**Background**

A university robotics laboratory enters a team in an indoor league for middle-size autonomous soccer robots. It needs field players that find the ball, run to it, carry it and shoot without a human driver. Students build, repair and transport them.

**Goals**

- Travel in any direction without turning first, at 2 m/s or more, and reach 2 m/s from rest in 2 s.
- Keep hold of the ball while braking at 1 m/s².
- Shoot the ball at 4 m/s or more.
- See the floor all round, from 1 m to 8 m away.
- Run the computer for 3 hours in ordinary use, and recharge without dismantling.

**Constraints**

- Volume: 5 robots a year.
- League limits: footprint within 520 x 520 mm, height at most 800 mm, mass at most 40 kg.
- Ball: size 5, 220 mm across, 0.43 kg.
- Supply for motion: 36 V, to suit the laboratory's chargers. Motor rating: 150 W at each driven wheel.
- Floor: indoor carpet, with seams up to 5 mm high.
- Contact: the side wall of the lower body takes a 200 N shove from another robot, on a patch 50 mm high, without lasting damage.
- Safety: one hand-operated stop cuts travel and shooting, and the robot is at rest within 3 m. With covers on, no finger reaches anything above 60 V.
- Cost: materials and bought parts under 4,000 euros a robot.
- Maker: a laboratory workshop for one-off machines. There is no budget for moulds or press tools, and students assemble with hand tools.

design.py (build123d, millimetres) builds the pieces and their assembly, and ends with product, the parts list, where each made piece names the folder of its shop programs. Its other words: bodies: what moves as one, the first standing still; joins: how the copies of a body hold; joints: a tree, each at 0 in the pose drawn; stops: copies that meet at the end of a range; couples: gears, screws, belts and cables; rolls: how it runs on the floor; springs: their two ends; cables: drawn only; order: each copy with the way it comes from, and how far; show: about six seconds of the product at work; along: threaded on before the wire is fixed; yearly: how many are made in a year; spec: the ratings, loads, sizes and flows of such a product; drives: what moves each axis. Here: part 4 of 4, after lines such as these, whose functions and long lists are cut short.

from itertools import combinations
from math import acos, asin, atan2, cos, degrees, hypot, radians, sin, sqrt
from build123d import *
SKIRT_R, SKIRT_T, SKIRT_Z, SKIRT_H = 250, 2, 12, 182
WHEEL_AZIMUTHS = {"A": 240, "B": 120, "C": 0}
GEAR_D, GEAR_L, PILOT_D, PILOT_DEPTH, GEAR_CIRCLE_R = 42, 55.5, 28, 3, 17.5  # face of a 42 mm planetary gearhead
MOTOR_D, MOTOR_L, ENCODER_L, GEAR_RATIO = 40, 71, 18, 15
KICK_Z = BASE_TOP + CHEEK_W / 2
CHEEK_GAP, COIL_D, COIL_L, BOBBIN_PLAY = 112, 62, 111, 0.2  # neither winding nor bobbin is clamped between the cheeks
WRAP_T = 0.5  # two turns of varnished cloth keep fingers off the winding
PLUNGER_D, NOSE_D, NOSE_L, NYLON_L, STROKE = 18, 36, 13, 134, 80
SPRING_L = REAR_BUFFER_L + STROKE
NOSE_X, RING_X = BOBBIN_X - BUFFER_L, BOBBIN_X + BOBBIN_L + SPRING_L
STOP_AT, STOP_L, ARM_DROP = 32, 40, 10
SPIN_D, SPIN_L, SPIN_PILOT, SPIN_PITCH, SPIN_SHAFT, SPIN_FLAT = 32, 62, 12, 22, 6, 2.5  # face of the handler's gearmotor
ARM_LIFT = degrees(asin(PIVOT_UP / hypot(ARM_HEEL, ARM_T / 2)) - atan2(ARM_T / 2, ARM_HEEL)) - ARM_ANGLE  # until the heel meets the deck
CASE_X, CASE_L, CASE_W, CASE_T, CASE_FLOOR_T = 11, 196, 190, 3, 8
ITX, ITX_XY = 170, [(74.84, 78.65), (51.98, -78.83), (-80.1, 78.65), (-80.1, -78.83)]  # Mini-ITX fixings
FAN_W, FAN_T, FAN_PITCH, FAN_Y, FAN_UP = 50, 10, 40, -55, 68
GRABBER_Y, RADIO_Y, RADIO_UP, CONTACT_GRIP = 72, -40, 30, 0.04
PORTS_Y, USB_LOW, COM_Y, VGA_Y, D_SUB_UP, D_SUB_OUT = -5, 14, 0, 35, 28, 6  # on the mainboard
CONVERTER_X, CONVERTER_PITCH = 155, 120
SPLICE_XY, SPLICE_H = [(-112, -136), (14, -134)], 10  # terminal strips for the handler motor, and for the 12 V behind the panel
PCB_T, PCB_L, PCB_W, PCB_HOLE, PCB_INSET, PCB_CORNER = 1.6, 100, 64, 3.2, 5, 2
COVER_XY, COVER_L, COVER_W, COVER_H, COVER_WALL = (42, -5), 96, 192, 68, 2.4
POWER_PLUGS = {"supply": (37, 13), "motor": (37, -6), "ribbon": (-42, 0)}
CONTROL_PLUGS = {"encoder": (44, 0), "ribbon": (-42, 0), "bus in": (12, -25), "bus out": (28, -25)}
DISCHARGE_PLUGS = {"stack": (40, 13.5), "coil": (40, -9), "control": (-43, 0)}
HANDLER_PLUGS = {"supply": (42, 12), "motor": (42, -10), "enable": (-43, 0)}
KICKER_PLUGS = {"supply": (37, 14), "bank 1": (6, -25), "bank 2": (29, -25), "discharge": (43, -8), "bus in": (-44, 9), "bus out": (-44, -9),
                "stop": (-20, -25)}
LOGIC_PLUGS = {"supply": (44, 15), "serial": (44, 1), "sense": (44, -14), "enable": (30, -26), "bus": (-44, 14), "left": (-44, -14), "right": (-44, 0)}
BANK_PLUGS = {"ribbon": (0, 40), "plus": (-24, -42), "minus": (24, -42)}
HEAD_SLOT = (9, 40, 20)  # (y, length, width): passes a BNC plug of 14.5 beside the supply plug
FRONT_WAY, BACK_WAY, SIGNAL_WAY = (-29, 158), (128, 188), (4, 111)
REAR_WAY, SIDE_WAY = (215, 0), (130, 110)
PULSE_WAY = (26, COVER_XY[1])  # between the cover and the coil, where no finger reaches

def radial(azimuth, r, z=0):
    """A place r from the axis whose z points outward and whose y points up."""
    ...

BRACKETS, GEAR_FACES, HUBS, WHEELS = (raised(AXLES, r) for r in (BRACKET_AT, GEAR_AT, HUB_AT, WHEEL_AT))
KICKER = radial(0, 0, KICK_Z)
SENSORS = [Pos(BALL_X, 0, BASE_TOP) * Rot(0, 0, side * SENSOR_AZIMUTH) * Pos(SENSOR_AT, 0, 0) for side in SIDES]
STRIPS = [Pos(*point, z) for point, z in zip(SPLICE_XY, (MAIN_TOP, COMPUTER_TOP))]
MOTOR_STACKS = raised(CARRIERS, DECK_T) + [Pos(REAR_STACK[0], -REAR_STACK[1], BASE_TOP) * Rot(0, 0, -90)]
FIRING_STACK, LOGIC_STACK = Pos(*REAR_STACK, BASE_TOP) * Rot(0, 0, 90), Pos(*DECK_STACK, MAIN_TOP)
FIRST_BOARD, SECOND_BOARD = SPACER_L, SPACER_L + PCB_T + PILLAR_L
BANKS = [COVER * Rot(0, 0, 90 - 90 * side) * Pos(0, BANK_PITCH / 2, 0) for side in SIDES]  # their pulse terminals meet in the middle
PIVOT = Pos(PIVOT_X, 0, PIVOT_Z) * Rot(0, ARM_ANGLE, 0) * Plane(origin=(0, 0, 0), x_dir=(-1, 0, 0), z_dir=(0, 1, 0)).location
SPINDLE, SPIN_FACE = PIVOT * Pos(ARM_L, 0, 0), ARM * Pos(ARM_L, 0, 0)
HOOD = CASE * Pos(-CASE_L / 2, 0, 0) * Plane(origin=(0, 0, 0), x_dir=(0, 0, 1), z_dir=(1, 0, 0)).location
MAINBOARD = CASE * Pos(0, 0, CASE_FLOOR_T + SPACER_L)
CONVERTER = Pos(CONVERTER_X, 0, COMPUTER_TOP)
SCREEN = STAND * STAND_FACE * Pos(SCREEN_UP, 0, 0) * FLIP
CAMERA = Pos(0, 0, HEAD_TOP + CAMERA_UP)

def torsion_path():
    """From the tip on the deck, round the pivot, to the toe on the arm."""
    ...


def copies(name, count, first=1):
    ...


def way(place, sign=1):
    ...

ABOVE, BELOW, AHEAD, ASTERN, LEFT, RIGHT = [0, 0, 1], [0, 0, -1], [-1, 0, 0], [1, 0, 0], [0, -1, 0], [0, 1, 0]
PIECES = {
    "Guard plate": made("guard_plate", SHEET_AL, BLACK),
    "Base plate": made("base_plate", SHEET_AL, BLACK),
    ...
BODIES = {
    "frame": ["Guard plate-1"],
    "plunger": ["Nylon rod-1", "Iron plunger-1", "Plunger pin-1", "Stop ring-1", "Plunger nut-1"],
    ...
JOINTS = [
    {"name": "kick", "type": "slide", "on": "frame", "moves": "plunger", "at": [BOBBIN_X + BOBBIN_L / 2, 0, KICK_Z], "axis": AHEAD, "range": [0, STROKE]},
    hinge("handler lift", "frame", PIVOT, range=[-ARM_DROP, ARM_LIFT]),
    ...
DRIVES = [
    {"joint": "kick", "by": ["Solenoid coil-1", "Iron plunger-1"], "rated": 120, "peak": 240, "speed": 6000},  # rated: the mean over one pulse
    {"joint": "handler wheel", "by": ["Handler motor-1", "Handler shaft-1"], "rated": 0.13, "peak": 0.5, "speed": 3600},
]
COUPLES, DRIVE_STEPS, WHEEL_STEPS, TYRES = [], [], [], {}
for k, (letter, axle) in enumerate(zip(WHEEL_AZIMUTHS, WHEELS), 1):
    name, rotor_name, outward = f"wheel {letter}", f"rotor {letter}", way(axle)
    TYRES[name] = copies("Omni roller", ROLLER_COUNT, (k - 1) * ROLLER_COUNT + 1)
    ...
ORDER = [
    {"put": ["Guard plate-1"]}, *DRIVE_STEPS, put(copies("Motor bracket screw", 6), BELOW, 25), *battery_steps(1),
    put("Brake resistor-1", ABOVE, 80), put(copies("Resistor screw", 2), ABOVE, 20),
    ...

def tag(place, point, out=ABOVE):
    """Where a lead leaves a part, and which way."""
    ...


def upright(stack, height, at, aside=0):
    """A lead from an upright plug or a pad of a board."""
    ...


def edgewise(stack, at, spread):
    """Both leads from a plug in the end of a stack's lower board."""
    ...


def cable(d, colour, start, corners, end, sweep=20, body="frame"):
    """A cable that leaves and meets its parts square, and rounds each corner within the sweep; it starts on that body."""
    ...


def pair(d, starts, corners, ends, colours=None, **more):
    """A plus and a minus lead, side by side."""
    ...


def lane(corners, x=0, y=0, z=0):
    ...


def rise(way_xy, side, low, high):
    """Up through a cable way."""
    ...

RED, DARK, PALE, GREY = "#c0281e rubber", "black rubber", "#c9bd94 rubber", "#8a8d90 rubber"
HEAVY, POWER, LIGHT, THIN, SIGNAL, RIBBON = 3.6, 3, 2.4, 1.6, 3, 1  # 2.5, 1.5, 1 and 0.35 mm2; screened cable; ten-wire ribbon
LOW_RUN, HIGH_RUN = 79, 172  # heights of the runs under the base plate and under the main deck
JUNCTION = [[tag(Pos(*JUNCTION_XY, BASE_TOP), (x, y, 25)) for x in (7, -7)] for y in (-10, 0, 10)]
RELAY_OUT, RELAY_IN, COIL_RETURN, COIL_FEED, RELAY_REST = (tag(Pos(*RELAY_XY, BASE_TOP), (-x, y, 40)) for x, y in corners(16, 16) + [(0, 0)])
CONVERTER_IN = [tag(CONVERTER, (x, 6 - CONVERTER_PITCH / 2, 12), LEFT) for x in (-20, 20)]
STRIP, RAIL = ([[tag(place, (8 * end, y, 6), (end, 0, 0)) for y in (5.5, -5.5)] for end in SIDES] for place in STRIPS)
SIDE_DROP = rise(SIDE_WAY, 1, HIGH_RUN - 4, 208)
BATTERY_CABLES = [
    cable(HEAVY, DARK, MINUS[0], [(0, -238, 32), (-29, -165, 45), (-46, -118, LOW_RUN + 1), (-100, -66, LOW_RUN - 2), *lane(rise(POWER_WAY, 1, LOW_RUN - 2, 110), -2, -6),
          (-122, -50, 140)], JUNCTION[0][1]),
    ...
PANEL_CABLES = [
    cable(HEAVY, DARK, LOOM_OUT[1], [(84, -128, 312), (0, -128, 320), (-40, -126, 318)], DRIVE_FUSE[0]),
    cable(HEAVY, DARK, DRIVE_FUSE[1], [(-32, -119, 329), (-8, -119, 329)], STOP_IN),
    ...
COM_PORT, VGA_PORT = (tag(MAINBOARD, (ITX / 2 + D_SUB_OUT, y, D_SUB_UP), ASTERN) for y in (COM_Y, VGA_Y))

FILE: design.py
COMPUTER_CABLES = [
    cable(5, DARK, tag(CONVERTER, (0, 6 - CONVERTER_PITCH / 2, 16), LEFT), [(150, -78, 356), (90, -74, 358), (-20, -40, 360), (-55, 0, 360)],
          tag(MAINBOARD, (-66, 0, PCB_T + 14))),
    *pair(THIN, [tag(HOOD, (FAN_UP - FAN_W / 2, y - FAN_Y, CASE_T + FAN_T / 2), AHEAD) for y in (1, -1)], [(-68, -48, 328)],
          [tag(MAINBOARD, (-70, y, PCB_T)) for y in (-43, -41)]),
    cable(4, DARK, tag(CAMERA, (-8, HEAD_SLOT[0], -12), BELOW), [(-12, 6, 470), (2, 12, 412), (140, 24, 413), (215, 50, 385), (190, 65, 364)],
          tag(MAINBOARD, (91, GRABBER_Y - 7, PCB_T + 51), ASTERN), 40),
    cable(SIGNAL, RED, tag(CAMERA, (8, HEAD_SLOT[0], -12), BELOW), [(16, 0, 460), (6, -8, 411), (135, -18, 413), (205, -12, 392), (256, 0, 352), (236, 8, 330),
          (205, 14, 360)],
          tag(CONVERTER, (18, 20, 28)), 40),
    # The screen's supply, two cores from the two poles of the terminal strip; its touch panel
    cable(4, PALE, tag(STRIPS[1], (0, 5.5, SPLICE_H)), [(46, -101, 335), (122, -101, 412), (124, 60, 405), (90, 122, 378)], tag(SCREEN, (20, 62, 0), BELOW), 30),
    cable(5, DARK, VGA_PORT, [(135, 37, 341), (140, 105, 338), (90, 135, 340)], tag(SCREEN, (-20, 62, 0), BELOW)),
    cable(SIGNAL, DARK, tag(MAINBOARD, (ITX / 2 - 10, RADIO_Y, USB_LOW), ASTERN), [(120, RADIO_Y, 327), (124, 20, 331), (126, 108, 328), (92, 132, 352)],
          tag(SCREEN, (0, 62, 0), BELOW)),
    cable(SIGNAL, DARK, COM_PORT, [(200, 12, 342), (226, 18, 292), (215, 30, 240), (110, 115, 255), (84, 163, 255)],
          upright(LOGIC_STACK, SECOND_BOARD, LOGIC_PLUGS["serial"]), 40),
    cable(SIGNAL, DARK, tag(CONVERTER, (28, 30, 14), ASTERN), [(222, 32, 305), (222, 38, 250), (132, 150, 255), (118, 180, 255), (84, 177, 255)],
          upright(LOGIC_STACK, SECOND_BOARD, LOGIC_PLUGS["supply"]), 40),
    cable(THIN, DARK, CONVERTER_IN[0], [(140, -72, 330), (200, -30, 330), (224, 24, 300), (218, 34, 245), (112, 122, 251), (84, 144, 251)],
          upright(LOGIC_STACK, SECOND_BOARD, LOGIC_PLUGS["sense"], -4), 30),
]
DRIVE_CABLES = [
    *pair(POWER, JUNCTION[0], [(-104, -150, 150), (-70, -200, 120)], edgewise(MOTOR_STACKS[0], POWER_PLUGS["supply"], 5)),
    *pair(POWER, JUNCTION[1], [(-95, -45, HIGH_RUN - 4), (-92, 150, HIGH_RUN - 4), (-70, 176, 112)], edgewise(MOTOR_STACKS[1], POWER_PLUGS["supply"], 5)),
    *pair(POWER, JUNCTION[0], [(-90, -100, HIGH_RUN - 3), (85, -135, HIGH_RUN - 3), (143, -172, 140), (143, -166, 108)],
          edgewise(MOTOR_STACKS[2], POWER_PLUGS["supply"], 5)),
]
for letter, stack, face, side in zip(WHEEL_AZIMUTHS, MOTOR_STACKS, GEAR_FACES, (-1, 1, -1)):
    poles = [tag(face, (x, MOTOR_D / 2 + 3, 6 - MOTOR_L - GEAR_L), (0, 0.4, 1)) for x in (6, -6)]
    encoder = tag(face, (0, 26, -GEAR_L - MOTOR_L - ENCODER_L / 2), (0, 0.6, 1))
    plug, top = edgewise(stack, POWER_PLUGS["motor"], 5), upright(stack, SECOND_BOARD, CONTROL_PLUGS["encoder"])
    if letter != "C":
        run, loop = [(-45, side * 110, LOW_RUN), *rise(FRONT_WAY, side, LOW_RUN - 8, 140)], [(-58, plug[0][0].Y - 2.5, z) for z in (140, 108)]
    else:
        run, loop = [(120, -45, LOW_RUN - 6), (160, -115, LOW_RUN - 4), (156, -178, LOW_RUN - 6), *rise(BACK_WAY, side, LOW_RUN - 8, 108)], []
    DRIVE_CABLES += [
        *pair(POWER, poles, run + loop, plug),
        cable(SIGNAL, GREY, encoder, lane(run[:-1], 3.5, -side * 4, 4) + [(run[-1][0] + 3.5, run[-1][1] - side * 4, 160)], top),
        cable(RIBBON, GREY, upright(stack, FIRST_BOARD, POWER_PLUGS["ribbon"]),
              [(stack * Pos(x, 0, z)).position for x, z in ((-42, 28), (-56, 28), (-56, 60), (-42, 60))],
              upright(stack, SECOND_BOARD, CONTROL_PLUGS["ribbon"]), 6)]
BUS_IN, BUS_OUT = ([upright(stack, SECOND_BOARD, CONTROL_PLUGS[name]) for stack in MOTOR_STACKS] for name in ("bus in", "bus out"))
SIGNAL_CABLES = [
    cable(SIGNAL, GREY, upright(LOGIC_STACK, SECOND_BOARD, LOGIC_PLUGS["bus"]), [(-4, 176, 250), (12, 205, 250), (18, 205, 219), (14, 184, 219), (-4, 171, 219)],
          upright(LOGIC_STACK, FIRST_BOARD, KICKER_PLUGS["bus in"])),
    cable(SIGNAL, GREY, upright(LOGIC_STACK, FIRST_BOARD, KICKER_PLUGS["bus out"]),
          [(-4, 153, 219), (10, 138, 219), *lane(rise(SIGNAL_WAY, 1, 219, HIGH_RUN + 2), 6, 4), (26, 213, HIGH_RUN)], BUS_IN[1]),
    cable(SIGNAL, GREY, BUS_OUT[1], [(10, 213, 170), (70, 100, 169), (80, 0, 169), (105, -94, 167)], BUS_IN[2]),
    cable(SIGNAL, GREY, BUS_OUT[2], [(105, -110, 160), (75, -160, 164), (26, -163, 164)], BUS_IN[0]),
    cable(SIGNAL, DARK, tag(SENSORS[0], (4, 0, 40)), [(-165, -95, 165), (-113, -45, 168), (-113, 45, 168), (-130, 98, 168), *lane(rise(SIGNAL_WAY, 1, 168, 250), -2, -5),
          (-4, 148, 250)],
          upright(LOGIC_STACK, SECOND_BOARD, LOGIC_PLUGS["left"])),
    cable(SIGNAL, DARK, tag(SENSORS[1], (4, 0, 40)), [(-168, 112, 165), (-140, 134, 168), *lane(rise(SIGNAL_WAY, 1, 168, 254), -4, 2), (-4, 162, 254)],
          upright(LOGIC_STACK, SECOND_BOARD, LOGIC_PLUGS["right"])),
    cable(LIGHT, GREY, upright(LOGIC_STACK, SECOND_BOARD, LOGIC_PLUGS["enable"]),
          [(70, 136, 250), *lane(rise(SIDE_WAY, 1, 250, HIGH_RUN - 6), 8, -6), (130, 39, 162)],
          upright(FIRING_STACK, SECOND_BOARD, HANDLER_PLUGS["enable"])),
    cable(LIGHT, GREY, JUNCTION[2][0], [(-85, -40, HIGH_RUN + 8), (60, 70, HIGH_RUN + 8), *lane(rise(SIDE_WAY, 1, HIGH_RUN, 246), 1, -9), (84, 148, 246)],
          upright(LOGIC_STACK, SECOND_BOARD, LOGIC_PLUGS["sense"], 4)),
]
BANK_PLUS, BANK_MINUS = (tag(bank, (*BANK_PLUGS[pole], FIRST_BOARD), BELOW) for bank, pole in zip(BANKS[::-1], ("plus", "minus")))
BANK_LINK = [upright(bank, FIRST_BOARD, BANK_PLUGS[pole]) for bank, pole in zip(BANKS, ("plus", "minus"))]
STACK_IN = edgewise(FIRING_STACK, DISCHARGE_PLUGS["stack"], 7.62)
KICKER_CABLES = [
    # The coils of the relays that stack the capacitors, fed through the stop switch's second pole
    cable(THIN, DARK, COIL_FEED, [(-112, 90, HIGH_RUN + 2), (0, 90, HIGH_RUN + 2), *lane(rise(SIGNAL_WAY, 1, HIGH_RUN + 2, 216), 8, -6)],
          upright(LOGIC_STACK, FIRST_BOARD, KICKER_PLUGS["stop"])),
    *pair(POWER, JUNCTION[1], [(-80, -55, HIGH_RUN - 2), (70, 45, HIGH_RUN - 2), *lane(SIDE_DROP, 8, 3), (128, 174, 202)],
          edgewise(LOGIC_STACK, KICKER_PLUGS["supply"], 5)),
    *[cable(RIBBON, GREY, upright(LOGIC_STACK, FIRST_BOARD, KICKER_PLUGS[f"bank {k}"]), [(x, 137, 214), (slit, 112, 214), (slit, 87, 214), *over],
          upright(bank, FIRST_BOARD, BANK_PLUGS["ribbon"]), 6)
      for k, bank, x, slit, over in zip((1, 2), BANKS, (46, 69), (COVER_XY[0] - 0.6, COVER_XY[0] + 0.6), ([(40, 76, 224), (42, -91.5, 224)], [(42, 81.5, 210)]))],
    cable(SIGNAL, GREY, upright(LOGIC_STACK, FIRST_BOARD, KICKER_PLUGS["discharge"]),
          [(83, 154, 217), (96, 136, 217), *lane(SIDE_DROP[::-1], -9, 0, 4), (116, 29, 166), (120, 27, 126), (130, 39, 126)],
          upright(FIRING_STACK, FIRST_BOARD, DISCHARGE_PLUGS["control"]), 12),
    cable(POWER, RED, BANK_LINK[0], [(56, -8, 232), (76, -2, 232)], BANK_LINK[1]),
    cable(POWER, RED, BANK_PLUS, [*lane(rise(PULSE_WAY, 1, 189, HIGH_RUN - 2), -8, 4.5), (24, 50, HIGH_RUN), (108, 136, HIGH_RUN - 6), (113, 158, 160), (113, 158, 108)], STACK_IN[0]),
    cable(POWER, DARK, BANK_MINUS, [*lane(rise(PULSE_WAY, 1, 189, HIGH_RUN - 4), -8, -4.5), (28, 48, HIGH_RUN - 2), (113, 134, HIGH_RUN - 6), (120, 160, 160), (120, 158, 108)],
          STACK_IN[1]),
    *pair(POWER, edgewise(FIRING_STACK, DISCHARGE_PLUGS["coil"], 15.24),
          [(141, 164, 108), (146, 160, 162), (152, 60, 162), (70, 12, HIGH_RUN + 2), (44, 2, HIGH_RUN + 2)],
          [tag(KICKER, (side * 6, COIL_D / 2 + WRAP_T - 1, 20), (0, 0.5, 1)) for side in (1, -1)]),
]
HANDLER_CABLES = [
    *pair(LIGHT, JUNCTION[2], [(-80, -32, HIGH_RUN + 2), (60, 60, HIGH_RUN + 2), (118, 90, 160)],
          [upright(FIRING_STACK, SECOND_BOARD, HANDLER_PLUGS["supply"], y) for y in (2, -2)]),
    cable(4.5, PALE, STRIP[1][1], [(-72, -140, 212), (40, -192, 190), (122, -196, 190), (146, -165, 200), (146, -142, 240),
          *lane(rise(SIDE_WAY, -1, 240, HIGH_RUN - 2), 0, -2), (160, 0, HIGH_RUN + 5),
                                   (145, 118, 168)], upright(FIRING_STACK, SECOND_BOARD, HANDLER_PLUGS["motor"]), 50),
    *pair(THIN, [tag(SPIN_FACE, (0, y, -2 - SPIN_L), BELOW) for y in (10, -10)], [(-185, -104, 226), (-150, -96, 228), (-142, -132, 205)], STRIP[0], (RED, RED),
          body="handler lift"),
]

KICK_GAP = 28  # the plunger's run before it meets the ball
TORSION_TIPS = [(PIVOT * Pos(torsion_path()[k] @ end)).position for k, end in ((0, 0), (-1, 1))]
COURSE = way(radial(WHEEL_AZIMUTHS["B"] + 90, 0))
product = {
    "name": "Middle-size soccer robot with three omni wheels",
    "yearly": 5,
    "pieces": PIECES,
    "bodies": BODIES,
    "joins": [
        *[["Bobbin-1", name, "press"] for name in copies("Coil cheek", 2)], ["Solenoid coil-1", "Bobbin-1", "tie"], ["Coil wrap-1", "Solenoid coil-1", "tie"],
        ["Buffer-1", "Coil cheek-1", "glue"], ["Rear buffer-1", "Coil cheek-2", "glue"], ["Plunger pin-1", "Iron plunger-1", "press"],
        *[[name, "Base plate-1", "press"] for name in copies("Cheek nut", 4)],
        *[[f"Battery strap-{k}", f"Battery-{k}", "tie"] for k in range(1, 5)],
        *[[name, "Handler arm-1", "press"] for name in copies("Pivot bush", 2)], ["Handler tyre-1", "Handler rim-1", "glue"],
        ["Frame grabber-1", "Mainboard-1", "press"], ["Radio-1", "Port block-1", "press"],  # plugged in, and gripped by spring contacts
        *[[name, "Case hood-1", "glue"] for name in [*copies("Case side", 2), "Card pad-1"]],
        ["Lamp-1", "Control panel-1", "glue"], ["Tube cap-1", "Clear tube-1", "glue"], ["Tube socket-1", "Clear tube-1", "glue"], ["Needle-1", "Mirror-1", "glue"],
        # Each pad's halves are stuck on and hook into each other, so that the marker comes off
        *[[name, other, "glue"] for name in copies("Marker pad", 4) for other in ("Shade disc-1", "Shade film-1")], ["Marker disc-1", "Shade film-1", "glue"],
    ],
    "joints": JOINTS,
    "drives": DRIVES,
    "couples": COUPLES,
    "stops": [
        {"joint": "kick", "at": 0, "between": ["Nylon rod-1", "Buffer-1"]},
        {"joint": "kick", "at": STROKE, "between": ["Stop ring-1", "Rear buffer-1"]},
        {"joint": "handler lift", "at": -ARM_DROP, "between": ["Stop screw-1", "Main deck-1"]},
        {"joint": "handler lift", "at": ARM_LIFT, "between": ["Handler arm-1", "Main deck-1"]},
    ],
    "springs": [{"copy": "Return spring-1", "from": ["frame", [RING_X - SPRING_L, 0, KICK_Z]], "to": ["plunger", [RING_X, 0, KICK_Z]]},
                {"copy": "Arm spring-1", "from": ["frame", TORSION_TIPS[0]], "to": ["handler lift", TORSION_TIPS[1]]}],
    "rolls": {"along": COURSE, "wheels": [[name, *rollers] for name, rollers in TYRES.items()]},
    "order": ORDER,
    # 36 V drive rail, 20 A: batteries 1, 2 and 4 in series - 30 A fuse at the battery - loom plug - 20 A panel fuse - stop switch - loom plug -
    #   inrush limiter (100 A for 1 ms at switch-on) - main relay - junction block. The relay's coil hangs on the stop switch's second pole,
    #   a 2 A fuse and the drive toggle, so that the coasting motors cannot hold it in through its own contact.
    #   The coils of the relays that stack the capacitors hang on the same feed.
    #   A stop opens two contacts in series and cuts wheels, handler and kicker. At rest the relay lays the brake resistor
    #   across the rail: the motors feed it through their bridges' diodes (19 A from full speed), and the robot halts within 2 m.
    # Each wheel motor (24 V, 6 A, 20 A peak): its power board (15 A fuse, duty held to two thirds), by 1.5 mm2 leads. Its encoder: the
    #   control board above, by a screened cable. 12 V, 0.5 A for each stack: a module on its power board.
    # Handler motor (24 V, 0.6 A): handler board (2 A fuse), by the pale cable and the terminal strip.
    # Pulse rail, twelve times the drive rail (420 V; 450 V from full batteries), 32 A for 10 ms: kicker control board (10 A fuse) - ribbons -
    #   two capacitor boards in series - discharge board - coil. Each capacitor charges through a diode of its own, so that none can feed
    #   another or the drive rail.
    # 12 V computer rail, 5 A: battery 3 - 10 A fuse at the battery - loom plug - 5 A panel fuse - toggle - terminal strip - lamp, screen and
    #   converter. The converter feeds the mainboard with its fan, the camera and the acquisition board. At their full 33 W the battery lasts 2 hours.
    # Both rails share their minus at the junction block, and are charged in place through the panel's socket, each behind a 5 A fuse.
    # Camera: frame grabber. Ball detectors and battery voltages: acquisition board, which has a line to the computer's RS-232 port
    #   and is master of the I2C bus: kicker control, then motor control B, C and A. Screen: VGA and USB ports.
    # The boards' plugs, and the ties that hold the looms to rods and studs, are not drawn
    "cables": BATTERY_CABLES + PANEL_CABLES + COMPUTER_CABLES + DRIVE_CABLES + SIGNAL_CABLES + KICKER_CABLES + HANDLER_CABLES,
    "show": [
        {"move": {"roll": 600, "handler wheel": 1440}, "seconds": 2.4},
        {"move": {"roll": 350, "handler wheel": 2520}, "seconds": 1.6},
        {"move": {"kick": KICK_GAP}, "seconds": 0.1, "steady": True},
        {"move": {"kick": STROKE, "ball": STROKE - KICK_GAP}, "seconds": 0.2, "steady": True},
        {"move": {"ball": 400, "handler lift": -ARM_DROP}, "seconds": 0.6},
        {"move": {"kick": 0}, "seconds": 0.7},
    ],
    "spec": {"grams": 35000, "size": [None, 2 * SKIRT_R, 762], "volts": 36, "watts": 150, "run_hours": 3,  # hours: the computer's, at 22 W
             "loads": [{"joint": "kick", "newtons": 1900}, {"joint": "wheel C", "newton_metres": 7.3}]},  # a kick that misses the ball; a stalled wheel
}
